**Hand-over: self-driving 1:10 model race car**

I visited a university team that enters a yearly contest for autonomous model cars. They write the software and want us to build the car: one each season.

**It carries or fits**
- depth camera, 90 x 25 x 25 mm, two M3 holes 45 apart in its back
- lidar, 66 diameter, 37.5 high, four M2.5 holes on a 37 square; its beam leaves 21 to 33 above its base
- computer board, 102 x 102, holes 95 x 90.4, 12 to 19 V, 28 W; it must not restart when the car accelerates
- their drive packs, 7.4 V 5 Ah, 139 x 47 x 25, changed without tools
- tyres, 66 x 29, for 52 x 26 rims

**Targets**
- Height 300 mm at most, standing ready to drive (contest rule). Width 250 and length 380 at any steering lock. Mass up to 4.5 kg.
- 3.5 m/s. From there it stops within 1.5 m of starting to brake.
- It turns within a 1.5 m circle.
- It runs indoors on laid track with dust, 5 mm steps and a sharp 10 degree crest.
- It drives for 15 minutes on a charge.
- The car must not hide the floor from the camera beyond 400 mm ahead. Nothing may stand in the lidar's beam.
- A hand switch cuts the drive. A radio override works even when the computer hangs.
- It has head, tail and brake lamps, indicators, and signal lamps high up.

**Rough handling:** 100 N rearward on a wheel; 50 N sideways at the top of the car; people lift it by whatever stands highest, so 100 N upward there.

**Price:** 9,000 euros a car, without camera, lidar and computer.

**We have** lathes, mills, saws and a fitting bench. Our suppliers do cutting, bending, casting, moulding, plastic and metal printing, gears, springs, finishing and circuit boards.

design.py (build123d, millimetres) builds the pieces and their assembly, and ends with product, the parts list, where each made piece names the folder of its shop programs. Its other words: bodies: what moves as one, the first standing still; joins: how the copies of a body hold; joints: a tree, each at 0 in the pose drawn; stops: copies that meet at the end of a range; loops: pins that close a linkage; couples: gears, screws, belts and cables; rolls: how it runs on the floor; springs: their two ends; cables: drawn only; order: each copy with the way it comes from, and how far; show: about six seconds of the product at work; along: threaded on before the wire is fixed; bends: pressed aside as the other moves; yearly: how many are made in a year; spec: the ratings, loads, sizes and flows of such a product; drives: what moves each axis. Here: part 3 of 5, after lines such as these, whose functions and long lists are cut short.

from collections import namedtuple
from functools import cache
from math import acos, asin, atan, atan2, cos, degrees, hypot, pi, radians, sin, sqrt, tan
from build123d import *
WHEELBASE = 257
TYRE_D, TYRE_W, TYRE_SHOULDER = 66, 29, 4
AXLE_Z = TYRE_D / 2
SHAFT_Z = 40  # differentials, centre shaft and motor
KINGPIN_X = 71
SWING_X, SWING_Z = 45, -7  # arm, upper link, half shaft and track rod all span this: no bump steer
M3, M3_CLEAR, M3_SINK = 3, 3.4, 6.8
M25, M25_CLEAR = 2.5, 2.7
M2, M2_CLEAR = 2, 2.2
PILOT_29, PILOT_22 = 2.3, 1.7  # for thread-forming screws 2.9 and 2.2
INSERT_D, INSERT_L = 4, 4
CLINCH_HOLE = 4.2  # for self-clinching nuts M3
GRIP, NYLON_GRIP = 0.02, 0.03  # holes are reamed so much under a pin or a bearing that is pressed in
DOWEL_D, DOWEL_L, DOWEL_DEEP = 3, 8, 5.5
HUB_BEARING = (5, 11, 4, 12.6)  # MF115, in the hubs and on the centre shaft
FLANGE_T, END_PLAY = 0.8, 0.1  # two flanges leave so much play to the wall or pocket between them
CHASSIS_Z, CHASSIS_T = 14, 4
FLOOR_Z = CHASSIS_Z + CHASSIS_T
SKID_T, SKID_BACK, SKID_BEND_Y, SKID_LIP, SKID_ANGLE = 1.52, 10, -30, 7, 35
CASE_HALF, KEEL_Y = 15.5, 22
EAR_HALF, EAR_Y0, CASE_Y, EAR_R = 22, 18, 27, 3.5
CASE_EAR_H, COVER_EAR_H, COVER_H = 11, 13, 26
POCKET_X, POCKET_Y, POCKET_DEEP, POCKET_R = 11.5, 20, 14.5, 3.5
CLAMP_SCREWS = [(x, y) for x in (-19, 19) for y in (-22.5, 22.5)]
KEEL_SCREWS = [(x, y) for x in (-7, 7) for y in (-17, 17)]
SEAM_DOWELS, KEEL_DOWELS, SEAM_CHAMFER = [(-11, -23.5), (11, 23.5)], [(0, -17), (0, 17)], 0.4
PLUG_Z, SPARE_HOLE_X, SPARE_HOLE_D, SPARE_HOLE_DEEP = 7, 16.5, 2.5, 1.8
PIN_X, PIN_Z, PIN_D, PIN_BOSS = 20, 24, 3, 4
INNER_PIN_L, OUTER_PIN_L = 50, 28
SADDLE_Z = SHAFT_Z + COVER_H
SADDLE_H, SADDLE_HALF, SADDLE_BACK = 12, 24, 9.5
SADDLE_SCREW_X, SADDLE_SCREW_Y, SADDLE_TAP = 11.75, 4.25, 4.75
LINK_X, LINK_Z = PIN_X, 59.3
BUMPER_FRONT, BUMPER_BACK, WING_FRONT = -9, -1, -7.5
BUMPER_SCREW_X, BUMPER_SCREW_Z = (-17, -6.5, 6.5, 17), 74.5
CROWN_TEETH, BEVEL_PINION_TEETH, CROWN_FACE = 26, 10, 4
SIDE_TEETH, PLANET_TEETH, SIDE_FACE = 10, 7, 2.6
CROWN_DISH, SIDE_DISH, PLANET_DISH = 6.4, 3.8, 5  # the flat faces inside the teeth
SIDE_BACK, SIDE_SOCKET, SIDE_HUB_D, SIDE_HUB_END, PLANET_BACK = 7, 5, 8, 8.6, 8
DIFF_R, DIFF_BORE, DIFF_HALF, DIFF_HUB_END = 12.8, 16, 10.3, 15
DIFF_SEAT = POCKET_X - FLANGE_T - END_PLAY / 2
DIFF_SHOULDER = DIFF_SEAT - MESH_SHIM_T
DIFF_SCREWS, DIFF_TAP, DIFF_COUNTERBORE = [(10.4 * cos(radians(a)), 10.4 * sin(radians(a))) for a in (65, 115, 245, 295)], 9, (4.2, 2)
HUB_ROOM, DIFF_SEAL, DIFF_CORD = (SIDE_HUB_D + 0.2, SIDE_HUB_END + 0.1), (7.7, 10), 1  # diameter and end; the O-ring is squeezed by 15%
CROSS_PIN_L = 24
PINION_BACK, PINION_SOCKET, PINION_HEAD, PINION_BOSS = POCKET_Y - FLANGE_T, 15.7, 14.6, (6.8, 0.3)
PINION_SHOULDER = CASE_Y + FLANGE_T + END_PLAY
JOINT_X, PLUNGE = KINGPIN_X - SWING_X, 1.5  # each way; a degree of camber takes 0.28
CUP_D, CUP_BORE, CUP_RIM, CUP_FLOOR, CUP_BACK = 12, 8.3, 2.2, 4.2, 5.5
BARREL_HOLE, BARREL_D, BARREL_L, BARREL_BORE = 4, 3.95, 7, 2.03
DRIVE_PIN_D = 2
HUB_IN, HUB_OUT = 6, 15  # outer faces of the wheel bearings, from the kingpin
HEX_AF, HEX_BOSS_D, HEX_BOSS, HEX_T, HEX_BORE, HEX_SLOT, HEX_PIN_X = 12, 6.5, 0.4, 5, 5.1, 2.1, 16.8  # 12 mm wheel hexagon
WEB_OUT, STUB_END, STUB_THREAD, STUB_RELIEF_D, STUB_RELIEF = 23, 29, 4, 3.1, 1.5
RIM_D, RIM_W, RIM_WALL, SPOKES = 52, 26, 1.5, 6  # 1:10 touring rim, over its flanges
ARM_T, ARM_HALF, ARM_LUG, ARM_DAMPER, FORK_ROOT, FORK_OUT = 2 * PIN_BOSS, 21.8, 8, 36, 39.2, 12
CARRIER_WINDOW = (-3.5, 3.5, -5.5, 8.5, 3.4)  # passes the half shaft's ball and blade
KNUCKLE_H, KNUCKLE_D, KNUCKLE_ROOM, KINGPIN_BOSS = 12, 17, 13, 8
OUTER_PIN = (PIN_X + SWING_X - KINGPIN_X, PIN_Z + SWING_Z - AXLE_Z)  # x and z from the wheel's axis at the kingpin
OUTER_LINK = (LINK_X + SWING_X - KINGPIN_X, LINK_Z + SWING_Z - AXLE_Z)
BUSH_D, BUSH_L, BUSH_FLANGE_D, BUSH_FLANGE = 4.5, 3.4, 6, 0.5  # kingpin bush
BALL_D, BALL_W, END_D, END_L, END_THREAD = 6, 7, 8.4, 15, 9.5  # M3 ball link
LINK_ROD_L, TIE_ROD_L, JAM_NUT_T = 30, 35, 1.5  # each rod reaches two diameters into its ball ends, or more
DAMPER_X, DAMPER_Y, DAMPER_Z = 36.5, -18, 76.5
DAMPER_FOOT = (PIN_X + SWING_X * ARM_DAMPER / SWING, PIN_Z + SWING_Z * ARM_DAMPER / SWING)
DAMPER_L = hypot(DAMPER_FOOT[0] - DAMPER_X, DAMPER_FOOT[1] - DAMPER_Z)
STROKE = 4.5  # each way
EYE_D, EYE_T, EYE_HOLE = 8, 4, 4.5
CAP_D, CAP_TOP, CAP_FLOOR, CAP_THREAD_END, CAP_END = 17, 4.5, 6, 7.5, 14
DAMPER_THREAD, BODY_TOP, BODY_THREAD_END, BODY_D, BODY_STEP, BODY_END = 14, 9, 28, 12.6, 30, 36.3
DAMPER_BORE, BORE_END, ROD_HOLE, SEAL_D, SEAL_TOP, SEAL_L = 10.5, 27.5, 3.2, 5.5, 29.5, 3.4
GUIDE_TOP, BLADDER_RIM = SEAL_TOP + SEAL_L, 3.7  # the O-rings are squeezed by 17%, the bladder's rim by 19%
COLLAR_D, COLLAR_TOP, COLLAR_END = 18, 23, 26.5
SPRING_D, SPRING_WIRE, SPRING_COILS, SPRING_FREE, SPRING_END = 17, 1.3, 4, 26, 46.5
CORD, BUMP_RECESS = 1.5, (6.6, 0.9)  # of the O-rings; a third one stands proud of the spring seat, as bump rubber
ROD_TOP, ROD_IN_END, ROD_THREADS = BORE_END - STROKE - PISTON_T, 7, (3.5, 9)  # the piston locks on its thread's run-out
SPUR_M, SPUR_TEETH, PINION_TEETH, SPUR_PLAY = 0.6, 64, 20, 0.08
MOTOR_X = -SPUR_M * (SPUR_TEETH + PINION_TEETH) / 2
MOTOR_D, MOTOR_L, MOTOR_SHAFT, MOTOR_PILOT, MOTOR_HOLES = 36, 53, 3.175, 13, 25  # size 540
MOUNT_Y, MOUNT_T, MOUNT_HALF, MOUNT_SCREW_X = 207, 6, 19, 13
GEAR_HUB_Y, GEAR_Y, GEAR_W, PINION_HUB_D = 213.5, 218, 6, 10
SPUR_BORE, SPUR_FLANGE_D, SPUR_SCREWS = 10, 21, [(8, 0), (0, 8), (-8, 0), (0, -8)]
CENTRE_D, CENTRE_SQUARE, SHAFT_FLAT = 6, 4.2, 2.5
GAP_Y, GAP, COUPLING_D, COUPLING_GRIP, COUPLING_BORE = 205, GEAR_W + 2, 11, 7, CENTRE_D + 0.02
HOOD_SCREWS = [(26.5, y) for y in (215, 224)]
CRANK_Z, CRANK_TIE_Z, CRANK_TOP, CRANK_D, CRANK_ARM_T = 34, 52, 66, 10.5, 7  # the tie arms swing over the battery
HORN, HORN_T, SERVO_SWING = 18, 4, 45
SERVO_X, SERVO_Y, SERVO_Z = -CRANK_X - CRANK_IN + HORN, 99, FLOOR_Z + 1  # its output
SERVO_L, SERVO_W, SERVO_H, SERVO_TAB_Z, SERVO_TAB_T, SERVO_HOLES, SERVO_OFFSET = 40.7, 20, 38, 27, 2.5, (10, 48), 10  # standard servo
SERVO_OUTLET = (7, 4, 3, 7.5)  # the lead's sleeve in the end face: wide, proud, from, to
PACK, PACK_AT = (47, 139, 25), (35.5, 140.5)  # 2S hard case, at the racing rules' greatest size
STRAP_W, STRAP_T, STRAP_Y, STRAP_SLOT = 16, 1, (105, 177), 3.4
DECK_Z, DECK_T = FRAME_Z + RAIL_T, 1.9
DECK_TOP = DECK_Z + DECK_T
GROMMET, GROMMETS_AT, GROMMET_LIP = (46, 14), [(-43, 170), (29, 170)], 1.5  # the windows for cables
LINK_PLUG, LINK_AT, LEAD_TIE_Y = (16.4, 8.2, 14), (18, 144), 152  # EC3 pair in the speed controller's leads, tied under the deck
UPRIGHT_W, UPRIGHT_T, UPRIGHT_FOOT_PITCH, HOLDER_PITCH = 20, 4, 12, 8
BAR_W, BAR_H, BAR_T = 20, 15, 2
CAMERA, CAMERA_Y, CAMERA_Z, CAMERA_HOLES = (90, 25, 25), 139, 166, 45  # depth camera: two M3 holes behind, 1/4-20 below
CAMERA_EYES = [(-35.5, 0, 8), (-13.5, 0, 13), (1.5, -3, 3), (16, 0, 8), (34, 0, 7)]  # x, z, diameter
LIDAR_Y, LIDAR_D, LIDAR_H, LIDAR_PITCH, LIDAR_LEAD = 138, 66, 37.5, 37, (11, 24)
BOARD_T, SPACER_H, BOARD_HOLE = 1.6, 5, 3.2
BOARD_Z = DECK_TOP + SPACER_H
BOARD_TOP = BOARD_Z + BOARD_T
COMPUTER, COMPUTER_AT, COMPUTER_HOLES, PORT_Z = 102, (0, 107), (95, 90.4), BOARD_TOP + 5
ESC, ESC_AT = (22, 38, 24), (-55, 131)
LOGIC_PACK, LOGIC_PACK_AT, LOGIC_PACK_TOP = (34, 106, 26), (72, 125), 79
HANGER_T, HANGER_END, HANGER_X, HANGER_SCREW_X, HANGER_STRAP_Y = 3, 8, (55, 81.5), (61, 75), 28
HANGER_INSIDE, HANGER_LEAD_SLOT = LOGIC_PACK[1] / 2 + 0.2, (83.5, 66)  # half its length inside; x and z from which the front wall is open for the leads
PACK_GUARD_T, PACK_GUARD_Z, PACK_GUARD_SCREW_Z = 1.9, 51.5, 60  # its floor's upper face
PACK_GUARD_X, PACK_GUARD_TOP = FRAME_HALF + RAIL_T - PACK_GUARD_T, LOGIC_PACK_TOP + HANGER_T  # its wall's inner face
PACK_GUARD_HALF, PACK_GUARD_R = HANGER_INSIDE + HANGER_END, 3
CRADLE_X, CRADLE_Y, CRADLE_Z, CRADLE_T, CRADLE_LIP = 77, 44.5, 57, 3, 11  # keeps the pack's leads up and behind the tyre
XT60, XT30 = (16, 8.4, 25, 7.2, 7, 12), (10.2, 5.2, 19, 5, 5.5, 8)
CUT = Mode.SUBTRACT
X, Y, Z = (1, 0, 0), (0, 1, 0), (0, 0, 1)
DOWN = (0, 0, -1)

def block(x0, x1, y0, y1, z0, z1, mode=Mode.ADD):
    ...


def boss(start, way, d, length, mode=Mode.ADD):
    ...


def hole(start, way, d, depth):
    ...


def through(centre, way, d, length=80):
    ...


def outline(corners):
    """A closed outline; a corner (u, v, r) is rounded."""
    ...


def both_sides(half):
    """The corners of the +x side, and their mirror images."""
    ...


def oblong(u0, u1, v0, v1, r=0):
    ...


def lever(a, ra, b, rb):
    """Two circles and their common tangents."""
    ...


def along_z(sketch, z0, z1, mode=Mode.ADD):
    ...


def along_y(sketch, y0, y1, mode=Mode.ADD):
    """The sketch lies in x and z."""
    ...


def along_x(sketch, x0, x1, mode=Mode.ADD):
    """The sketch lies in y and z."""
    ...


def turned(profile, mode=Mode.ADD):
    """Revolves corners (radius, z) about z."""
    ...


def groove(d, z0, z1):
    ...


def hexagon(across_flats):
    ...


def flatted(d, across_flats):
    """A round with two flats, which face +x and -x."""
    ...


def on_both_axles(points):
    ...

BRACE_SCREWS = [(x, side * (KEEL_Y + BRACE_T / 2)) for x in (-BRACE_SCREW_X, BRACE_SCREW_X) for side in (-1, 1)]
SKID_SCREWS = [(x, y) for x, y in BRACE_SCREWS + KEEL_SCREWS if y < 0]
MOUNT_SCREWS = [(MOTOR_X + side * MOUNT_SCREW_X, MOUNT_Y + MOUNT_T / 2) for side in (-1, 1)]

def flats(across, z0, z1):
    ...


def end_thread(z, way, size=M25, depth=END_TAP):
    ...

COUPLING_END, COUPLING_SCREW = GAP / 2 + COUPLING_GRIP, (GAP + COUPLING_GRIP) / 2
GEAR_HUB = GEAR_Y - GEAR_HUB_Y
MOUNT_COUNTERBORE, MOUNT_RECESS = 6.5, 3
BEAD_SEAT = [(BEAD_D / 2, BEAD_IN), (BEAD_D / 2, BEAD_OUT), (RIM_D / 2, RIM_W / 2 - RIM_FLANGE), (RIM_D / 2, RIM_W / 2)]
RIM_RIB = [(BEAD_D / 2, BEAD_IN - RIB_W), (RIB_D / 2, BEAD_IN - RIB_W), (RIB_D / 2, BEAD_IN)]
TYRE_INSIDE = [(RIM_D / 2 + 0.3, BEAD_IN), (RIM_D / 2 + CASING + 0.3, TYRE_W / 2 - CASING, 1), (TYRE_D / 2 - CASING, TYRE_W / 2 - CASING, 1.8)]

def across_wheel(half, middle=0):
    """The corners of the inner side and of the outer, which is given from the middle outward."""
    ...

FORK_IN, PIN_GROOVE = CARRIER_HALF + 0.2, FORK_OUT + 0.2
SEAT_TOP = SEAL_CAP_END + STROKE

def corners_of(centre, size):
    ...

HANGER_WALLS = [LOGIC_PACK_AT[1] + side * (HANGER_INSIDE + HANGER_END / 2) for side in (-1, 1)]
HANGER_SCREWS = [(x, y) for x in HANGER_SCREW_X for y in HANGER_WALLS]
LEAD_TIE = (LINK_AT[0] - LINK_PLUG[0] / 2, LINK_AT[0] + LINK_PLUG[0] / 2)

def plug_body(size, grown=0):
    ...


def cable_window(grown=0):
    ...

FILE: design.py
@cache
def make_battery_hanger():
    """Under the deck; its sizes are the car's. The straps pass between its roof and the deck."""
    inside, end, y, (x0, x1), c = HANGER_INSIDE, PACK_GUARD_HALF, LOGIC_PACK_AT[1], HANGER_X, PACK_GUARD_T
    half = [(inside, LOGIC_PACK_TOP), (inside, PACK_GUARD_Z), (end, PACK_GUARD_Z), (end, DECK_Z), (inside - 2, DECK_Z), (inside - 6, PACK_GUARD_TOP)]
    section = [(x0, PACK_GUARD_Z), (PACK_GUARD_X - c, PACK_GUARD_Z), (PACK_GUARD_X, PACK_GUARD_Z + c), (PACK_GUARD_X, PACK_GUARD_TOP), (x1, PACK_GUARD_TOP),
               (x1, DECK_Z), (x0, DECK_Z)]
    with BuildPart() as hanger:
        along_x(Pos(y, 0) * outline(both_sides(half)), x0, PACK_GUARD_X)
        along_y(outline(section), y - end, y + end, Mode.INTERSECT)
        for strap in (y - HANGER_STRAP_Y, y + HANGER_STRAP_Y):
            block(LOGIC_PACK_AT[0] + LOGIC_PACK[0] / 2, PACK_GUARD_X, strap - STRAP_W / 2 - 1, strap + STRAP_W / 2 + 1, LOGIC_PACK_TOP, PACK_GUARD_TOP, CUT)
        along_y(oblong(HANGER_LEAD_SLOT[0], PACK_GUARD_X + 3, HANGER_LEAD_SLOT[1], LOGIC_PACK_TOP, 2), y - end, y - inside, CUT)
        along_x(outline([(y - end, CRADLE_Z), (CRADLE_Y, CRADLE_Z, 2), (CRADLE_Y, CRADLE_Z + CRADLE_LIP), (CRADLE_Y + 2, CRADLE_Z + CRADLE_LIP),
                         (CRADLE_Y + 2, CRADLE_Z + CRADLE_T, 1), (y - end - 4, CRADLE_Z + CRADLE_T), (y - end, CRADLE_Z + CRADLE_T + 4)]), CRADLE_X, x1)
        for point in HANGER_SCREWS:
            hole((*point, DECK_Z), DOWN, PILOT_29, 9)
        for wall in HANGER_WALLS:
            hole((PACK_GUARD_X, wall, PACK_GUARD_SCREW_Z), (-1, 0, 0), INSERT_D, INSERT_L + 2)
    return hanger.part


@cache
def make_battery_guard():
    """Floor and outer wall for the computer's pack; its x and y are the car's, and its underside lies at z = 0."""
    t, x, foot, y = PACK_GUARD_T, PACK_GUARD_X, PACK_GUARD_Z - PACK_GUARD_T, LOGIC_PACK_AT[1]
    high = PACK_GUARD_TOP - foot
    with BuildPart() as guard:
        along_y(outline([(HANGER_X[0], 0), (x + t, 0, 2 * t), (x + t, high), (x, high), (x, t, t), (HANGER_X[0], t)]), y - PACK_GUARD_HALF, y + PACK_GUARD_HALF)
        fillet([*guard.edges().filter_by(Axis.Z).group_by(Axis.X)[0], *guard.edges().filter_by(Axis.X).group_by(Axis.Z)[-1]], PACK_GUARD_R)
        for wall in HANGER_WALLS:
            hole((x, wall, PACK_GUARD_SCREW_Z - foot), X, M3_CLEAR, t)
    return guard.part


# ======================================================================== bought parts
@cache
def make_screw(standard, d, length):
    """The head bears on z = 0 (a countersunk one lies flush with it), and the shank points to -z."""
    r = d / 2
    point = [(0, -length), (0.1 * d, -length), (r, 0.8 * d - length)] if standard == "TAPPING" else [(0, -length), (0.38 * d, -length), (r, 0.12 * d - length)]
    head = {"ISO4762": [(r, 0), (0.917 * d, 0), (0.917 * d, 0.9 * d), (0.83 * d, d), (0, d)],
            "ISO7380": [(r, 0), (0.95 * d, 0), (0.95 * d, 0.085 * d), (0.72 * d, 0.4 * d, 0.8 * d), (0.38 * d, 0.55 * d), (0, 0.55 * d)],
            "ISO10642": [(r, -0.62 * d), (1.12 * d, 0), (0, 0)],
            "ISO4026": [(r, 0), (0, 0)],
            "TAPPING": [(r, 0), (0.95 * d, 0), (0.95 * d, 0.83 * d, 0.35 * d), (0, 0.83 * d)]}[standard]
    top = head[-1][1]
    with BuildPart() as screw:
        turned([*point, *head])
        if standard == "TAPPING":
            block(-0.5 * d, 0.5 * d, -0.1 * d, 0.1 * d, top - 0.45 * d, top, CUT)
            block(-0.1 * d, 0.1 * d, -0.5 * d, 0.5 * d, top - 0.45 * d, top, CUT)
        else:
            along_z(hexagon({"ISO4762": 0.83, "ISO4026": 0.5}.get(standard, 0.64) * d), top - 0.4 * d, top, CUT)
    return screw.part


@cache
def make_pin(d, length):
    with BuildPart() as pin:
        turned([(0, 0), (0.4 * d, 0), (d / 2, 0.1 * d), (d / 2, length - 0.1 * d), (0.4 * d, length), (0, length)])
    return pin.part


@cache
def make_sleeve(bore, d, z0, z1):
    with BuildPart() as sleeve:
        turned([(bore / 2, z0), (d / 2, z0), (d / 2, z1), (bore / 2, z1)])
    return sleeve.part


def self_locking_nut(d, across, high):
    with BuildPart() as piece:
        along_z(hexagon(across), 0, 0.8 * d)
        turned([(0, 0.8 * d), (across / 2 - 0.2, 0.8 * d), (across / 2 - 0.6, high), (0, high)])
        Hole(d / 2)
    return piece.part


@cache
def make_wheel_nut():
    return self_locking_nut(STUB_THREAD, 7, 5)


@cache
def make_lock_nut():
    return self_locking_nut(M3, 5.5, 4)


@cache
def make_jam_nut():
    return nut(M3, 5.5, JAM_NUT_T)


@cache
def make_clinch_nut():
    """Its body stands on z = 0, and its shank lies in the sheet."""
    with BuildPart() as piece:
        boss((0, 0, 0), Z, 6.3, 1.5)
        boss((0, 0, 0), DOWN, CLINCH_HOLE, 0.9)
        Hole(M3 / 2)
    return piece.part


@cache
def make_e_clip(size):
    """It opens toward +x."""
    d, outside, thick = size
    jaw = [(0, 0.41 * d), (0.4 * d, 0.41 * d), (1.4 * d, 0.77 * d)]
    with BuildPart() as clip:
        boss((0, 0, 0), Z, outside, thick)
        Hole(d / 2)
        along_z(outline([*jaw, *[(x, -y) for x, y in reversed(jaw)]]), 0, thick, CUT)
    return clip.part


@cache
def make_grommet():
    """z = 0 under the deck."""
    with BuildPart() as grommet:
        along_z(cable_window(), 0, DECK_T)
        for z in (-1, DECK_T):
            along_z(cable_window(GROMMET_LIP), z, z + 1)
        along_z(cable_window(-GROMMET_LIP), -1, DECK_T + 1, CUT)
    return grommet.part


@cache
def make_o_ring(bore, cord):
    with BuildPart() as ring:
        Torus((bore + cord) / 2, cord / 2)
    return ring.part


@cache
def make_inner_ring(bearing):
    bore, outside, width, _ = bearing
    r, shoulder = bore / 2, (bore + 0.3 * (outside - bore)) / 2
    with BuildPart() as ring:
        turned([(r + 0.2, 0), (shoulder, 0), (shoulder, width), (r + 0.2, width), (r, width - 0.2), (r, 0.2)])
    return ring.part


@cache
def make_outer_ring(bearing):
    """With balls and shields; the flange lies at z = 0."""
    bore, outside, width, flange = bearing
    inside = (bore + 0.3 * (outside - bore)) / 2 + 0.02
    with BuildPart() as ring:
        turned([(inside, 0.3), (outside / 2 - 0.7, 0.3), (outside / 2 - 0.7, 0), (flange / 2, 0), (flange / 2, FLANGE_T), (outside / 2, FLANGE_T),
                (outside / 2, width),
                (outside / 2 - 0.7, width), (outside / 2 - 0.7, width - 0.3), (inside, width - 0.3)])
    return ring.part


@cache
def make_ball_end():
    """The ring's axis is x; the shank points along +z."""
    with BuildPart() as end:
        boss((-1.5, 0, 0), X, END_D, 3)
        turned([(0, 3.3), (1.45, 3.3), (2.75, 6), (2.75, END_L), (0, END_L)])
        Sphere(BALL_D / 2 + 0.03, mode=CUT)
        hole((0, 0, END_L), DOWN, M3, END_THREAD)
    return end.part


@cache
def make_pivot_ball():
    with BuildPart() as ball:
        Sphere(BALL_D / 2)
        h = BALL_W / 2
        turned([(0, -h), (2.5, -h), (2.5, 0.5 - h), (1.95, 0.8 - h), (1.95, h - 0.8), (2.5, h - 0.5), (2.5, h), (0, h)])
        Hole(M3 / 2 + 0.02)
    return ball.part


@cache
def make_bladder():
    with BuildPart() as bladder:
        turned([(3.9, CAP_FLOOR), (6.4, CAP_FLOOR), (6.4, CAP_FLOOR + BLADDER_RIM), (4.8, CAP_FLOOR + BLADDER_RIM), (4.4, BODY_TOP + 4, 2.5), (0, BODY_TOP + 4),
                (0, BODY_TOP + 3.3), (3.7, BODY_TOP + 3.3, 1.9)])
    return bladder.part


@cache
def make_tyre():
    """A hollow casing with two beads; z = 0 in its middle plane."""
    half = [*reversed(TYRE_INSIDE), *BEAD_SEAT, (RIM_D / 2 + 1.5, TYRE_W / 2, 3), (TYRE_D / 2, TYRE_W / 2, TYRE_SHOULDER)]
    with BuildPart() as tyre:
        turned(across_wheel(half))
    return tyre.part


@cache
def make_tyre_foam():
    """Fills the casing, and bears on the rim between the ribs."""
    with BuildPart() as foam:
        turned(across_wheel([*RIM_RIB, *TYRE_INSIDE]))
    return foam.part


@cache
def make_motor_can():
    """The mounting face lies at z = 0, the can below it; the terminals face +y."""
    r = MOTOR_D / 2
    with BuildPart() as can:
        ribs = [c for z in range(-40, -12, 6) for c in ((r, z), (r - 0.7, z), (r - 0.7, z + 2), (r, z + 2))]
        turned([(0, -MOTOR_L), (r - 1, -MOTOR_L), (r, 1 - MOTOR_L), *ribs, (r, -0.5), (r - 0.5, 0), (MOTOR_PILOT / 2 - 0.05, 0), (MOTOR_PILOT / 2 - 0.05, 2),
                (0, 2)])
        for x in (-7, 0, 7):
            block(x - 2, x + 2, 15, r + 3, 2 - MOTOR_L, 4 - MOTOR_L)
        hole((0, 0, -45), Z, 13, 40)
        hole((0, 0, -50), Z, MOTOR_SHAFT + 0.06, 60)
        for side in (-1, 1):
            hole((0, side * MOTOR_HOLES / 2, 0), DOWN, M3, 6)
    return can.part


MOTOR_FLAT = MOTOR_SHAFT / 2 - 0.3


@cache
def make_motor_rotor():
    with BuildPart() as rotor:
        boss((0, 0, -49.9), Z, MOTOR_SHAFT, 66)
        boss((0, 0, -44.9), Z, 12.4, 39.8)
        block(MOTOR_FLAT, 3, -3, 3, 5, 17, CUT)
    return rotor.part


SPLINE_D, SPLINE_TOP = 5.9, SERVO_H + 4.5


@cache
def make_servo_case():
    """z = 0 at its bottom, on the output's axis."""
    y0, y1, h = SERVO_OFFSET - SERVO_L / 2, SERVO_OFFSET + SERVO_L / 2, SERVO_W / 2
    wide, proud, low, high = SERVO_OUTLET
    with BuildPart() as case:
        along_z(oblong(-h, h, y0, y1, 1.5), 0, SERVO_H - 2)
        block(-wide / 2, wide / 2, y0 - proud, y0, low, high)
        along_z(oblong(1 - h, h - 1, y0 - 7, y1 + 7, 1.5), SERVO_TAB_Z, SERVO_TAB_Z + SERVO_TAB_T)
        along_z(lever((0, 0), 9, (0, 13), 6), SERVO_H - 2, SERVO_H)
        with Locations((0, SERVO_OFFSET)), GridLocations(*SERVO_HOLES, 2, 2):
            Hole(1.9)
        hole((0, 0, SERVO_H - 8), Z, SPLINE_D + 0.06, 8)
    return case.part


@cache
def make_servo_output():
    with BuildPart() as output:
        boss((0, 0, SERVO_H - 8), Z, SPLINE_D, SPLINE_TOP - SERVO_H + 8)
        flats(SPLINE_D - 0.8, SERVO_H + 0.5, SPLINE_TOP)
        end_thread(SPLINE_TOP, -1, M3, 6)
    return output.part


SAVER_TOP = CRANK_TOP - SERVO_Z


@cache
def make_servo_saver():
    with BuildPart() as saver:
        boss((0, 0, SERVO_H + 0.5), Z, 14, SAVER_TOP - SERVO_H - 0.5)
        boss((0, 0, SERVO_H + 1), Z, 16, 3.5)
        along_z(lever((0, 0), 6, (-HORN, 0), 3.5), SAVER_TOP - HORN_T, SAVER_TOP)
        along_z(flatted(SPLINE_D + 0.02, SPLINE_D - 0.78), SERVO_H, SPLINE_TOP, CUT)
        through((0, 0, SAVER_TOP), Z, M3 + 0.2)
        through((-HORN, 0, SAVER_TOP), Z, M3 + 0.1)
    return saver.part

def cell_pack(size):
    with BuildPart() as pack:
        along_y(oblong(-size[0] / 2, size[0] / 2, 0, size[2], 2), -size[1] / 2, size[1] / 2)
    return pack.part


@cache
def make_drive_battery():
    return cell_pack(PACK)


@cache
def make_computer_battery():
    return cell_pack(LOGIC_PACK)


def band(u0, u1, v0, v1, thick, width, r):
    """A closed strap round the oblong, which lies in x and z."""
    with BuildPart() as strap:
        along_y(oblong(u0 - thick, u1 + thick, v0 - thick, v1 + thick, r + thick), -width / 2, width / 2)
        along_y(oblong(u0, u1, v0, v1, r), -width / 2, width / 2, CUT)
    return strap.part


@cache
def make_drive_strap():
    return band(-PACK[0] / 2, PACK[0] / 2, -CHASSIS_T, PACK[2], STRAP_T, STRAP_W, 1)


@cache
def make_hanger_strap():
    return band(-LOGIC_PACK[0] / 2, LOGIC_PACK[0] / 2, 0, LOGIC_PACK[2] + HANGER_T, STRAP_T - 0.2, STRAP_W, 0.1)


TIE_T, TIE_W = 0.8, 2.5


@cache
def make_upright_tie():
    with BuildPart() as tie:
        add(band(-UPRIGHT_T / 2, UPRIGHT_T / 2, -UPRIGHT_W / 2 - 2.8, UPRIGHT_W / 2, TIE_T, TIE_W, 0.05))
        block(-UPRIGHT_T / 2 - 4, -UPRIGHT_T / 2, -2, 2, -8, -4)
    return tie.part


@cache
def make_bar_tie():
    with BuildPart() as tie:
        add(band(0, BAR_W, -BAR_H, 0, TIE_T, TIE_W, 0.05))
        block(-4, 0, -2.2, 2.2, -2, 3)
        block(-2.6, -1.6, -TIE_W / 2, TIE_W / 2, 3, 20)
    return tie.part


@cache
def make_lead_tie():
    """Its x and z are the car's."""
    low = DECK_Z - LINK_PLUG[1]
    with BuildPart() as tie:
        add(band(*LEAD_TIE, low, DECK_TOP, TIE_T, TIE_W, 0.05))
        block(LEAD_TIE[1], LEAD_TIE[1] + 4, -2, 2, low - TIE_T, low + 3)
    return tie.part


@cache
def make_speed_controller():
    w, l, h = ESC
    with BuildPart() as esc:
        along_z(oblong(-w / 2, w / 2, -l / 2, l / 2, 2), 0, h)
        for y in range(-9, 10, 3):
            block(-w, w, y - 0.8, y + 0.8, h - 7, h, CUT)
    return esc.part


@cache
def make_depth_camera():
    """Its face lies at y = 0."""
    w, deep, h = CAMERA
    face = lambda inset: lever((-(w - h) / 2, 0), h / 2 - inset, ((w - h) / 2, 0), h / 2 - inset)
    with BuildPart() as camera:
        along_y(face(0), 0, deep)
        fillet(camera.edges().group_by(Axis.Y)[0], 0.8)
        along_y(face(2), 0, 2, CUT)
        for x in range(-28, 29, 4):
            block(x - 1.2, x + 1.2, deep - 6, deep - 2, -h, 2 - h / 2, CUT)  # vents
        hole((0, 12, -h / 2), Z, 6.35, 6)
        block(-w, 7 - w / 2, 15.7, 18.3, -4.2, 4.2, CUT)  # USB-C
        for side in (-1, 1):
            hole((side * CAMERA_HOLES / 2, deep, 0), (0, -1, 0), M3, 4)
    return camera.part


@cache
def make_camera_window():
    w, _, h = CAMERA
    with BuildPart() as window:
        along_y(lever((-(w - h) / 2, 0), h / 2 - 2, ((w - h) / 2, 0), h / 2 - 2), 0.2, 2)
        for x, z, d in CAMERA_EYES:
            hole((x, 0, z), Y, d, 1)
            if d > 5:
                boss((x, 0.5, z), Y, d / 2, 0.5)
    return window.part


@cache
def make_lidar_base():
    """With the spindle that holds the stator, the bearing and the supply coil."""
    with BuildPart() as base:
        turned([(0, 0), (LIDAR_D / 2 - 2.5, 0), (LIDAR_D / 2 - 2.5, 10), (16, 10), (16, 15), (5, 15), (5, 28), (0, 28)])
        for x, y in corners_of((0, 0), (LIDAR_PITCH, LIDAR_PITCH)):
            hole((x, y, 0), Z, M25, 5)
    return base.part


@cache
def make_lidar_head():
    r = LIDAR_D / 2
    with BuildPart() as head:
        turned([(r - 1.8, 0.4), (r, 0.4), (r, LIDAR_H, 1), (0, LIDAR_H), (0, 28.05), (5.03, 28.05), (5.03, 15.05), (16.6, 15.05), (16.6, 11), (r - 1.8, 11)])
        for x, d in ((-11, 7), (10, 12)):  # laser and lens
            hole((x, r, 27), (0, -1, 0), d, 9)
    return head.part


@cache
def make_led():
    with BuildPart() as led:
        turned([(0, 0), (2.9, 0), (2.9, 1), (2.5, 1), (2.5, 8.6, 2.4), (0, 8.6)])
        block(-1.5, 1.5, -0.25, 0.25, -4, 0)
    return led.part


USB_A, USB_C, DC_PLUG = (12, 4.5), (2.6, 8.4), (5.5, 5.5)
PORTS = {"camera": ((-1, 0, 0), 124), "lidar": ((1, 0, 0), 136), "control": ((0, 1, 0), 32), "supply": ((-1, 0, 0), 82)}  # the side, and where along it


COOLER_SCREWS = corners_of(COMPUTER_AT, (44, 68))


def port_centre(name):
    (u, v, _), along = PORTS[name]
    return Vector(COMPUTER_AT[0] + u * COMPUTER / 2, along, PORT_Z) if u else Vector(along, COMPUTER_AT[1] + v * COMPUTER / 2, PORT_Z)


@cache
def make_computer():
    """Board, memory and sockets; its sizes are the car's."""
    (x, y), h = COMPUTER_AT, COMPUTER / 2
    with BuildPart() as computer:
        along_z(oblong(x - h, x + h, y - h, y + h, 3), BOARD_Z, BOARD_TOP)
        block(x - 34, x + 34, y - 30, y - 2, BOARD_Z - 4.5, BOARD_Z)
        block(x - 34, x + 34, y + 8, y + 30, BOARD_Z - 3, BOARD_Z)
        for px, py in corners_of(COMPUTER_AT, COMPUTER_HOLES):
            hole((px, py, BOARD_Z), Z, BOARD_HOLE, BOARD_T)
        for px, py in COOLER_SCREWS:
            hole((px, py, BOARD_Z), Z, M25, BOARD_T)
        for name, (way, _) in PORTS.items():
            mouth, (w, high) = Plane(port_centre(name), Vector(Z).cross(Vector(way)), way), DC_PLUG if name == "supply" else USB_A
            extrude(mouth * oblong(-7.5, 7.5, BOARD_TOP - PORT_Z, 10), -14)
            extrude(mouth * oblong(-w / 2, w / 2, -high / 2, high / 2, 2.7 * (name == "supply")), -9, mode=CUT)
    return computer.part


@cache
def make_computer_cooler():
    x, y = COMPUTER_AT
    with BuildPart() as cooler:
        along_z(oblong(x - 35, x + 35, y - 40, y + 18, 12), BOARD_TOP, BOARD_TOP + 20)
        block(x - 32, x + 24, y + 17, y + 48, BOARD_TOP, BOARD_TOP + 20)
        for k in range(-30, 21, 3):
            block(x + k, x + k + 1.8, y + 22, y + 48, BOARD_TOP + 3, BOARD_TOP + 20, CUT)
        hole((x, y - 10, BOARD_TOP + 20), DOWN, 46, 10)
        boss((x, y - 10, BOARD_TOP + 10), Z, 22, 9)
        with Locations((x, y - 10, BOARD_TOP + 14)), PolarLocations(16, 15):
            Box(11, 1, 8)
        for px, py in COOLER_SCREWS:
            boss((px, py, BOARD_Z), Z, M25, BOARD_T)
            boss((px, py, BOARD_Z), DOWN, 5, 1.5)
    return cooler.part


PLUG_RELIEF, PLUG_RIB = 8, 2  # the ribbed strain relief: length and pitch


def plug(tongue, deep, grip, length, r=0):
    """z = 0 at the socket's mouth; the cable leaves along +z."""
    neck, d = length - PLUG_RELIEF, min(grip) - 0.5
    with BuildPart() as piece:
        along_z(oblong(-tongue[0] / 2, tongue[0] / 2, -tongue[1] / 2 - GRIP, tongue[1] / 2 + GRIP, r), -deep, 0)
        along_z(oblong(-grip[0] / 2, grip[0] / 2, -grip[1] / 2, grip[1] / 2, 2), 0, neck)
        turned([(0, neck), (d / 2, neck), (d / 2 - 0.5, length), (0, length)])
        for z in range(neck + PLUG_RIB, length, PLUG_RIB):
            groove(d - 1.8, z - PLUG_RIB / 3, z)
    return piece.part


PLUG_L, CAMERA_PLUG_L = 16, 20


@cache
def make_usb_plug():
    return plug(USB_A, 8.5, (15, 7.5), PLUG_L)


@cache
def make_camera_plug():
    return plug(USB_C, 6.5, (6.5, 11), CAMERA_PLUG_L)


@cache
def make_supply_plug():
    return plug(DC_PLUG, 8.5, (9, 9), PLUG_L, 2.7)


def keyed_tongue(size, grown=0):
    """Keyed by one cut corner."""
    w, t = size[0] / 2 - 1, size[1] / 2 - 1 + grown
    return outline([(-w, -t), (w, -t), (w, t / 3), (w - 2 * t / 3, t), (-w, t)])


def power_plug(size, deep, length):
    """z = 0 at the socket's mouth; the leads leave along +z."""
    with BuildPart() as piece:
        along_z(keyed_tongue(size, GRIP), -deep, 0)
        along_z(plug_body(size), 0, length)
    return piece.part


SOCKET_BELOW, SOCKET_ABOVE = 9, 7


def panel_socket(size):
    """z = 0 on the deck; it opens downward."""
    ear, deep = size[2] / 2, size[4] + 0.5
    with BuildPart() as socket:
        along_z(plug_body(size), -SOCKET_BELOW, SOCKET_ABOVE)
        along_z(lever((-ear, 0), 4, (ear, 0), 4), 0, 3)
        extrude(Plane((0, 0, deep - SOCKET_BELOW), X, DOWN) * keyed_tongue(size), deep, dir=DOWN, mode=CUT)
        for side in (-1, 1):
            through((side * ear, 0, 0), Z, BOARD_HOLE)
    return socket.part


@cache
def make_battery_plug():
    return power_plug(XT60, *XT60[4:])


@cache
def make_battery_socket():
    return panel_socket(XT60)


@cache
def make_computer_plug():
    return power_plug(XT30, *XT30[4:])


@cache
def make_computer_socket():
    return panel_socket(XT30)


LINK_DEEP = 7


@cache
def make_controller_plug():
    return power_plug(LINK_PLUG, LINK_DEEP, LINK_PLUG[2])


@cache
def make_controller_socket():
    """z = 0 at its mouth."""
    with BuildPart() as socket:
        along_z(plug_body(LINK_PLUG), -LINK_PLUG[2], 0)
        along_z(keyed_tongue(LINK_PLUG), -LINK_DEEP - 0.5, 0, CUT)
    return socket.part


def toggle_switch(size, neck, lever_d, lever_l):
    """The panel's face lies at z = 0."""
    with BuildPart() as switch:
        block(-size[0] / 2, size[0] / 2, -size[1] / 2, size[1] / 2, -DECK_T - size[2], -DECK_T)
        boss((0, 0, -DECK_T), Z, neck, DECK_T + 6)
        turned([(0, 6), (0.35 * lever_d, 6), (lever_d / 2, 6 + lever_l, 0.4 * lever_d), (0, 6 + lever_l)])
    return switch.part


STOP_BODY, POWER_BODY = (26, 15, 18), (13, 8, 13)


@cache
def make_stop_switch():
    return toggle_switch(STOP_BODY, 12, 5.5, 14)


@cache
def make_power_switch():
    return toggle_switch(POWER_BODY, 6, 3.2, 9)


def nut(d, across, high):
    with BuildPart() as piece:
        along_z(hexagon(across), 0, high)
        Hole(d / 2)
    return piece.part


@cache
def make_stop_switch_nut():
    return nut(12, 14, 2.5)


@cache
def make_power_switch_nut():
    return nut(6, 8, 1.6)


def small_case(w, l, h):
    with BuildPart() as case:
        along_z(oblong(-w / 2, w / 2, -l / 2, l / 2, 1.5), 0, h)
    return case.part


FUSE_HOLDER, RECEIVER, GYRO = (28, 12, 9), (24, 16, 10), (20, 13, 4)


@cache
def make_fuse_holder():
    with BuildPart() as holder:
        add(small_case(*FUSE_HOLDER))
        block(-12, 5, -2.5, 2.5, FUSE_HOLDER[2], FUSE_HOLDER[2] + 7)
    return holder.part


@cache
def make_receiver():
    return small_case(*RECEIVER)


@cache
def make_inertial_sensor():
    return small_case(*GYRO)


# ======================================================================== how it goes together
# Screws in metal, and the dampers' pistons, get medium thread locker. Each differential is packed with grease before its crown gear shuts it,
# and each gear case through its plug. Each universal joint is greased before its pin is pressed in.
places, bodies, standard_parts = {}, {"frame": []}, {}
joins, joints, stops, loops, couples, springs, bends, order = [], [], [], [], [], [], [], []
HEADS = {"ISO4762": "Cap screw", "ISO7380": "Button screw", "ISO10642": "Countersunk screw", "ISO4026": "Set screw", "TAPPING": "Tapping screw"}
BRIGHT_SCREWS = ("Cap screw M3x5", "Cap screw M3x8", "Cap screw M3x10", "Cap screw M3x16", "Button screw M2.5x4", "Button screw M3x6", "Button screw M3x8")
EX, EY, EZ = Vector(X), Vector(Y), Vector(Z)


def numbers(v):
    return [round(c, 4) + 0 for c in Vector(v)]


def at(point, z=Z, x=None):
    """The place whose z and x axes point as given."""
    return (Plane(Vector(point), Vector(x), Vector(z)) if x is not None else Plane(Vector(point), z_dir=Vector(z))).location


def level(x, y, z):
    return at((x, y, z), EZ, EX)


def fit(piece, place, body="frame"):
    """Adds a copy, and gives its name."""
    places.setdefault(piece, []).append(place)
    name = f"{piece}-{len(places[piece])}"
    bodies.setdefault(body, []).append(name)
    return name


def put(steps, copies, way=None, travel=40):
    copies = [copies] if isinstance(copies, str) else list(copies)
    steps.append({"put": copies} if way is None else {"put": copies, "from": numbers(way), "travel": travel})
    return copies[0]


def put_along(steps, copy, *moves):
    """The moves lead from its place outward."""
    steps.append({"put": [copy], "path": [numbers(move) for move in moves]})
    return copy


def put_group_along(steps, name, inner, *moves):
    steps.append({"group": name, "steps": inner})
    put_along(steps, "@" + name, *moves)


def put_group(steps, name, inner, way, travel=40):
    steps.append({"group": name, "steps": inner})
    put(steps, "@" + name, way, travel)


def screws(steps, standard, d, length, points, out, body="frame"):
    """Screws whose heads bear at the points and face out."""
    size = f"{'' if standard == 'TAPPING' else 'M'}{d}x{length}"
    piece = f"{HEADS[standard]} {size}"
    standard_parts[piece] = {"bought": f"{standard} {size}", "finish": "zinc steel" if piece in BRIGHT_SCREWS else "blackened steel"}
    return put(steps, [fit(piece, at(p, out), body) for p in points], out, length + 2)


def pin(steps, d, length, centre, out, body, pressed_in=None):
    piece = f"Pin {d}x{length}"
    standard_parts[piece] = {"bought": f"ISO2338 {d}x{length}"}
    name = put(steps, fit(piece, at(centre - out * length / 2, out), body), out if steps else None, length + 2)
    if pressed_in:
        joins.append([name, pressed_in, "press"])
    return name


def insert(steps, mouth, out, host, body="frame"):
    joins.append([put(steps, fit("Insert", at(mouth, out), body), out, 6), host, "press"])


def bearing(steps, kind, flange_at, way, turning, standing, out):
    """A flanged bearing; way points from its flange to its other face."""
    rings = [fit(f"{kind} bearing {ring}", at(flange_at, way), body) for ring, body in (("inner", turning), ("outer", standing))]
    put(steps, rings, out, 14)
    return rings


def joint(name, kind, on, moves, point, axis, **more):
    joints.append({"name": name, "type": kind, "on": on, "moves": moves, "at": numbers(point), "axis": numbers(axis), **more})


def ball_end(steps, centre, toward, axis, link, host, travel=END_THREAD + 1):
    """A ball end on the link, whose ball belongs to the host."""
    toward = toward.normalized()
    ring = (axis - toward * axis.dot(toward)).normalized()
    return put(steps, [fit("Ball end", at(centre, toward, ring), link), fit("Pivot ball", at(centre, axis), host)], -toward, travel)


def tie_rod(name, a, b, axis, host_a, host_b):
    """A threaded rod with two ball ends and their jam nuts, laid on its seats; its screws follow. Its length sets camber or toe."""
    steps, way = [], (b - a).normalized()
    piece, length = ("Tie rod", TIE_ROD_L) if name == "tie rod" else ("Threaded rod", LINK_ROD_L)
    put(steps, fit(piece, at((a + b) / 2 + way * length / 2, way), name))
    for centre, inward in ((a, way), (b, -way)):
        put(steps, fit("Jam nut", at(centre + inward * END_L, inward, inward.cross(axis)), name), -inward, END_THREAD + 1)
    ball_end(steps, a, way, axis, name, host_a)
    ball_end(steps, b, -way, axis, name, host_b)
    put_group(order, name, steps, axis, 12)
    joint(name, "ball", host_a, name, a, way)
    loops.append({"between": [name, host_b], "type": "ball", "at": numbers(b), "axis": numbers(axis)})


def arm_angle(stroke):
    """Degrees by which the arm rises when the damper is shortened by stroke."""
    reach = hypot(DAMPER_X - PIN_X, DAMPER_Z - PIN_Z)
    opening = lambda length: degrees(acos((reach**2 + ARM_DAMPER**2 - length**2) / (2 * reach * ARM_DAMPER)))
    return round(opening(DAMPER_L) - opening(DAMPER_L - stroke), 2)


class Axle:
    """The frame of one axle, or of one of its corners: out is +x for side 1 at the front and -x at the rear, back leads toward the car's middle."""

    def __init__(self, end, side=1):
        self.end, self.turn, self.side = end, (1 if end == "front" else -1), side
        self.out, self.back = EX * (self.turn * side), EY * self.turn
        self.origin = Vector(0, 0 if end == "front" else WHEELBASE, 0)
        self.name = f"{end} {'right' if self.out.X > 0 else 'left'}"

    def __call__(self, x, y, z):
        return self.origin + self.out * x + self.back * y + EZ * z

    def upright(self, x=0, y=0, z=0):
        return at(self(x, y, z), EZ, EX * self.turn)


AXLES = [Axle("front"), Axle("rear")]
CORNERS = [Axle(end, side) for end in ("front", "rear") for side in (1, -1)]
named = {}


def differential(a):
    """Builds one differential aside, and gives its steps."""
    case, centre, steps, lid = f"{a.end} differential", a(0, 0, SHAFT_Z), [], []
    joint(case, "hinge", "frame", case, centre, EX)
    for c, into, piece in ((Axle(a.end, -1), steps, "Differential cup"), (a, lid, "Crown gear")):
        side = f"{c.name} outdrive"
        named[a.end, piece] = put(into, fit(piece, at(centre, a.out, a.back), case))
        put(into, fit("Mesh shim", at(centre + c.out * DIFF_SHOULDER, c.out), case), c.out, 8)
        bearing(into, "Differential", centre + c.out * DIFF_SEAT, c.out, case, "frame", c.out)
        put(into, fit("Outdrive seal", at(centre + c.out * (HUB_ROOM[1] + DIFF_SEAL[1]) / 2, c.out), case), -c.out, 20)
        put(into, fit("Outdrive", at(centre, c.out, a.back), side), c.out, 14)
        put(into, fit("Side gear shim", at(centre + c.out * SIDE_BACK, c.out), side), -c.out, 20)
        gap = a.back if c is a else EZ  # a planet turns a tooth to one side gear, and a gap to the other
        named[c.name, "side gear"] = put(into, fit("Side gear", at(centre, c.out, gap), side), -c.out, 20)
        screws(into, "ISO7380", M25, 6, [centre + c.out * SIDE_DISH], -c.out, side)
        joint(side, "hinge", case, side, centre + c.out * DIFF_SEAT, a.out)
    free, other = Axle(a.end, -1).name, a.name
    for k, way in enumerate((a.back, -a.back)):
        planet = f"{a.end} planet {k + 1}"
        put(steps, fit("Planet shim", at(centre + way * PLANET_BACK, way), case), a.out, 16)
        gear = put(steps, fit("Planet gear", at(centre, way, a.out), planet), a.out, 16)
        joint(planet, "hinge", case, planet, centre + way * PLANET_BACK, way)
        couples.append({"follows": planet, "drive": f"{free} outdrive", "ratio": SIDE_TEETH / PLANET_TEETH, "between": [gear, named[free, "side gear"]]})
    couples.append({"follows": f"{other} outdrive", "drive": planet, "ratio": -PLANET_TEETH / SIDE_TEETH, "between": [named[other, "side gear"], gear]})
    pin(steps, PIN_D, CROSS_PIN_L, centre, a.back, case, named[a.end, "Differential cup"])
    put_group(steps, f"{a.end} crown gear", lid, a.out, 12)
    screws(steps, "ISO4762", M2, 8, [centre + a.out * (DIFF_HALF - DIFF_COUNTERBORE[1]) + a.back * u + EZ * v for u, v in DIFF_SCREWS], a.out, case)
    return steps


def gear_box(a):
    """One gear case with its differential and its pinion's shaft, closed on the bench by the cover that it was bored with. Gives its steps."""
    steps, gears, body, centre = [], [], "centre shaft", a(0, 0, SHAFT_Z)
    case = put(steps, fit("Gear case", a.upright(z=SHAFT_Z)))
    for x, y in SEAM_DOWELS:
        pin(steps, DOWEL_D, DOWEL_L, a(x, y, SHAFT_Z), EZ, "frame", case)
    put(gears, fit("Centre shaft" if a.end == "front" else "Spur shaft", at(centre, a.back, EZ), body))
    if a.end == "rear":
        named["spur"] = put(gears, fit("Spur gear", on_shaft(GEAR_Y), body), -EY, 18)
        screws(gears, "ISO7380", M3, 10, [Vector(u, GEAR_Y, SHAFT_Z + v) for u, v in SPUR_SCREWS], -EY, body)
    bearing(gears, "Wheel", a(0, PINION_SHOULDER, SHAFT_Z), -a.back, body, "frame", -a.back)
    bearing(gears, "Wheel", a(0, PINION_BACK, SHAFT_Z), a.back, body, "frame", -a.back)
    named[a.end, "pinion"] = put(gears, fit("Bevel pinion", at(centre, a.back, a.out), body), -a.back, 8)
    screws(gears, "ISO7380", M25, 6, [a(0, PINION_HEAD, SHAFT_Z)], -a.back, body)
    put_group(gears, f"{a.end} differential", differential(a), -a.back, 20)
    put_group(steps, f"{a.end} gears", gears, EZ, 30)
    put(steps, fit("Case cover", a.upright(z=SHAFT_Z)), EZ, 25)
    screws(steps, "ISO7380", M3, 20, [a(x, y, SHAFT_Z + COVER_EAR_H) for x, y in CLAMP_SCREWS], EZ)
    screws(steps, "ISO4762", M3, 5, [a(0, -CASE_Y, SHAFT_Z + PLUG_Z)], -a.back)
    return steps


def on_shaft(y):
    return at((0, y, SHAFT_Z), EY, EZ)


def drive_line():
    """Both gear boxes are dowelled to the chassis; the coupling between their shafts is tightened last, and takes up the length."""
    body = "centre shaft"
    joint(body, "hinge", "frame", body, (0, POCKET_Y, SHAFT_Z), EY)
    put_group(order, "front gear box", gear_box(AXLES[0]), EZ, 20)
    put(order, fit("Shaft coupling", on_shaft(GAP_Y), body), EY, 10)
    put_group_along(order, "rear gear box", gear_box(AXLES[1]), EY * (COUPLING_GRIP + 1), EZ * 30)
    for point in on_both_axles(KEEL_DOWELS):
        pin(order, DOWEL_D, DOWEL_L, Vector(*point, CHASSIS_Z + DOWEL_L / 2), -EZ, "frame", "Chassis plate-1")
    from_below([p for p in on_both_axles(KEEL_SCREWS) if p not in SKID_SCREWS])
    screws(order, "ISO4026", M3, 3, [Vector(0, GAP_Y + side * COUPLING_SCREW, SHAFT_Z + SHAFT_FLAT + 3) for side in (-1, 1)], EZ, body)
    couples.append({"follows": body, "drive": "rear differential", "ratio": -CROWN_TEETH / BEVEL_PINION_TEETH,
                    "between": [named["rear", "pinion"], named["rear", "Crown gear"]]})
    couples.append({"follows": "front differential", "drive": body, "ratio": -BEVEL_PINION_TEETH / CROWN_TEETH,
                    "between": [named["front", "Crown gear"], named["front", "pinion"]]})


def from_below(points, length=10):
    screws(order, "ISO10642", M3, length, [Vector(*p, CHASSIS_Z) for p in points], -EZ)


def axle_unit(a):
    """Hangs both lower arms beside the gear case, and sets the bumper frame on it."""
    put(order, fit("Pin brace", at(a(0, KEEL_Y, 0), EZ, a.out)), a.out, 60)
    from_below([(a(x, y, 0).X, a(x, y, 0).Y) for x, y in BRACE_SCREWS if y > 0])
    for c in CORNERS:
        if c.end == a.end:
            arm, run = f"{c.name} arm", (c.out * SWING_X + EZ * SWING_Z).normalized()
            put(order, fit("Lower arm", at(c(PIN_X, 0, PIN_Z), run.cross(c.back), run), arm), c.out, 20)
            pin(order, PIN_D, INNER_PIN_L, c(PIN_X, 0, PIN_Z), -c.back, "frame")
            joint(arm, "hinge", "frame", arm, c(PIN_X, 0, PIN_Z), c.out.cross(EZ), range=[arm_angle(-STROKE), arm_angle(STROKE)], holds_by="load", lifted=True)
    put(order, fit("Pin brace", at(a(0, -KEEL_Y, 0), EZ, -a.out)), -a.back, 12)
    if a.end == "front":
        put(order, fit("Skid plate", at((0, 0, CHASSIS_Z - SKID_T), EZ, EX)), -EZ, 12)
        screws(order, "ISO7380", M3, 12, [Vector(x, y, CHASSIS_Z - SKID_T) for x, y in SKID_SCREWS], -EZ)
    else:
        from_below([(a(x, y, 0).X, a(x, y, 0).Y) for x, y in BRACE_SCREWS if y < 0])
    put(order, fit("Saddle", a.upright(z=SADDLE_Z)), EZ, 15)
    screws(order, "ISO4762", M3, 16, [a(x, SADDLE_SCREW_Y, SADDLE_Z + SADDLE_H) for x in (-SADDLE_SCREW_X, SADDLE_SCREW_X)], EZ)
    named[a.end, "bumper"] = put(order, fit("Bumper frame", a.upright()), EZ, 20)
    screws(order, "ISO4762", M3, 16, [a(x, BUMPER_FRONT, BUMPER_SCREW_Z) for x in BUMPER_SCREW_X], -a.back)


def hub(c):
    """Half shaft, hub carrier, stub axle and upper link of one corner. The hub is built on the bench, and plugs into its outdrive."""
    n, steers = c.name, c.end == "front"
    inner, outer = c(JOINT_X, 0, SHAFT_Z), c(KINGPIN_X, 0, AXLE_Z)
    run = (outer - inner).normalized()
    across = run.cross(c.back)
    shaft, wheel, carrier, holder = f"{n} half shaft", f"{n} wheel", f"{n} carrier", f"{n} knuckle" if steers else f"{n} carrier"
    hand = "right" if c.side > 0 else "left"

    axle = []
    bone = put(axle, fit("Half shaft", at(inner, run, c.back), shaft))
    put(axle, fit("Drive blade", at(inner, c.back, run), f"{n} blade"), -run, 8)
    pin(axle, DRIVE_PIN_D, CUP_D, inner, across, shaft, bone)
    put(axle, fit("Joint barrel", at(outer, across, c.back), f"{n} outer barrel"), across, 9)
    stub = put(axle, fit("Stub axle", at(outer, c.out, c.back), wheel), c.out, 12)
    pin(axle, DRIVE_PIN_D, CUP_D, outer, c.back, wheel, stub)

    steps = []
    if steers:
        seat = put(steps, fit("Knuckle", at(outer, c.out.cross(c.back), c.out), holder))
        for way in (EZ, -EZ):
            insert(steps, outer + way * KNUCKLE_H, way, seat, holder)
    else:
        seat = put(steps, fit(f"Rear upright {hand}", c.upright(KINGPIN_X, 0, AXLE_Z), carrier))
    for x, way in ((HUB_IN, c.out), (HUB_OUT, -c.out)):
        joins.append([bearing(steps, "Wheel", outer + c.out * x, way, wheel, holder, -way)[1], seat, "press"])
        if x == HUB_IN:
            put(steps, fit("Bearing spacer", at(outer + c.out * (HUB_IN + HUB_BEARING[2]), c.out), wheel), c.out, 10)
    put_group(steps, shaft, axle, -c.out, 45)
    pin(steps, DRIVE_PIN_D, 10, outer + c.out * HEX_PIN_X, c.back, wheel)
    put(steps, fit("Wheel hex", at(outer + c.out * HUB_OUT, c.out, c.back), wheel), c.out, 16)
    if steers:
        to_blade = -SWING_Z - sum(CARRIER_WINDOW[2:4]) / 2
        put_along(steps, fit(f"Hub carrier {hand}", c.upright(KINGPIN_X, 0, AXLE_Z), carrier), c.out * -9, EZ * to_blade, c.out * -50)
        for way in (EZ, -EZ):
            put(steps, fit("Kingpin bush", at(outer + way * KNUCKLE_H, way), holder), way, 6)
            screws(steps, "ISO7380", M3, 8, [outer + way * (KNUCKLE_H + BUSH_L + BUSH_FLANGE)], way, holder)
    put_group(order, f"{n} hub", steps, c.out, 60)
    outer_pin = outer + c.out * OUTER_PIN[0] + EZ * OUTER_PIN[1]
    put(order, fit("Hinge pin", at(outer_pin, c.back), f"{n} arm"), -c.back, OUTER_PIN_L + 2)
    put(order, [fit("Pin clip", at(outer_pin + way * PIN_GROOVE, way, EZ), f"{n} arm") for way in (EY, -EY)], -EZ, 6)

    joint(carrier, "hinge", f"{n} arm", carrier, outer_pin, EY)
    if steers:
        joint(holder, "hinge", carrier, holder, outer, EZ)
    joint(wheel, "hinge", holder, wheel, outer + c.out * (HUB_IN + HUB_OUT) / 2, EX)
    joint(f"{n} blade", "turn-slide", f"{n} outdrive", f"{n} blade", inner, c.out, about=list(Y))
    joint(shaft, "hinge", f"{n} blade", shaft, inner, across)
    joint(f"{n} outer barrel", "hinge", shaft, f"{n} outer barrel", outer, across)
    for side in (-1, 1):
        loops.append({"between": [f"{n} outer barrel", wheel], "type": "ball", "at": numbers(outer + EY * side * BARREL_D / 2), "axis": list(Y)})

    top = outer + c.out * OUTER_LINK[0] + EZ * OUTER_LINK[1]
    tie_rod(f"{n} upper link", c(LINK_X, 0, LINK_Z), top, -c.back, "frame", carrier)
    screws(order, "ISO7380", M3, 12, [c(LINK_X, -BALL_W / 2, LINK_Z)], -c.back)
    screws(order, "TAPPING", 2.9, 13, [top - c.back * BALL_W / 2], -c.back, carrier)


def damper(c):
    n, eye, foot = c.name, c(DAMPER_X, DAMPER_Y, DAMPER_Z), c(DAMPER_FOOT[0], DAMPER_Y, DAMPER_FOOT[1])
    way, can, rod, arm, steps, plunger = (foot - eye).normalized(), f"{n} damper", f"{n} damper rod", f"{n} arm", [], []
    down = lambda z=0: at(eye + way * z, way, c.back)
    body = put(steps, fit("Damper body", down(), can))
    for share in (0.25, 0.75):
        put(steps, fit("O-ring", down(SEAL_TOP + share * SEAL_L), can), way, 10)
    put(steps, fit("Rod guide", down(GUIDE_TOP), can), way, 6)
    seal_cap = put(steps, fit("Seal cap", down(), can), way, 10)
    put(plunger, fit("Damper rod", down(ROD_TOP), rod))
    piston = put(plunger, fit("Piston", down(ROD_TOP), rod), -way, 5)
    put_group(steps, rod, plunger, -way, 50)
    put(steps, fit("Damper collar", down(), can), -way, 22)
    put(steps, fit("Bladder", down(), can), -way, 8)
    put(steps, fit("Damper cap", down(), can), -way, 8)
    spring = put(steps, fit("Spring", down(COLLAR_END), can), way, 30)
    bends.append([put(steps, fit("O-ring", down(SEAT_TOP + BUMP_RECESS[1] - CORD / 2), rod), way, 14), seal_cap])
    seat = put(steps, fit("Spring seat", down(), rod), way, 12)
    ball_end(steps, foot, -way, c.back, rod, arm)
    put(steps, fit("Eye bush", at(eye - c.back * (EYE_T / 2 + 0.1), c.back)), c.back, 8)
    put_group(order, can, steps, -c.back, 25)
    screws(order, "ISO7380", M3, 18, [eye - c.back * (EYE_T / 2 + 0.1)], -c.back)
    screws(order, "TAPPING", 2.9, 16, [foot - c.back * BALL_W / 2], -c.back, arm)
    joint(can, "hinge", "frame", can, eye, EY)
    joint(rod, "slide", can, rod, eye + way * BORE_END, -way, range=[-STROKE, STROKE], holds_by="load", lifted=True)
    loops.append({"between": [rod, arm], "type": "ball", "at": numbers(foot), "axis": list(Y)})
    springs.append({"copy": spring, "from": [can, numbers(eye + way * COLLAR_END)], "to": [rod, numbers(eye + way * SPRING_END)]})
    for stroke, pair in ((-STROKE, [piston, body]), (STROKE, [seat, seal_cap])):
        stops.extend([{"joint": rod, "at": stroke, "between": pair}, {"joint": arm, "at": arm_angle(stroke), "between": pair}])


def motor():
    """Motor, mount and pinion come out as one, with the deck in place; so does the hood, which goes on last."""
    steps, face = [], Vector(MOTOR_X, MOUNT_Y, SHAFT_Z)
    flat = EX * cos(pi / PINION_TEETH * 11) + EZ * sin(pi / PINION_TEETH * 11)  # a tooth faces the spur gear
    put(steps, fit("Motor mount", at(face, EZ, EX)))
    put(steps, [fit("Motor can", at(face, EY, -EX)), fit("Motor rotor", at(face, EY, flat), "motor")], -EY, 20)
    screws(steps, "ISO4762", M3, 8, [face + EY * (MOUNT_T - MOUNT_RECESS) + EZ * side * MOTOR_HOLES / 2 for side in (-1, 1)], EY)
    hub_end = Vector(MOTOR_X, GEAR_HUB_Y, SHAFT_Z)
    pinion = put(steps, fit("Motor pinion", at(hub_end, EY, flat), "motor"), EY, 14)
    screws(steps, "ISO4026", M3, 3, [hub_end + EY * GEAR_HUB / 2 + flat * (MOTOR_FLAT + 3)], flat, "motor")
    put_group_along(order, "motor", steps, EY * -13, EZ * 21, EX * -90)
    screws(order, "ISO7380", M3, 10, [Vector(*p, CHASSIS_Z) for p in MOUNT_SCREWS], -EZ)
    steps = []
    hood = put(steps, fit("Gear cover", level(0, 0, SHAFT_Z)))
    for point in HOOD_SCREWS:
        insert(steps, Vector(*point, FLOOR_Z), -EZ, hood)
    put_group_along(order, "hood", steps, EZ * 25, EX * 25, EY * -17, EZ * -6, EX * 110)
    from_below(HOOD_SCREWS)
    joint("motor", "hinge", "frame", "motor", face, EY)
    couples.append({"follows": "motor", "drive": "centre shaft", "ratio": -SPUR_TEETH / PINION_TEETH, "between": [pinion, named["spur"]]})
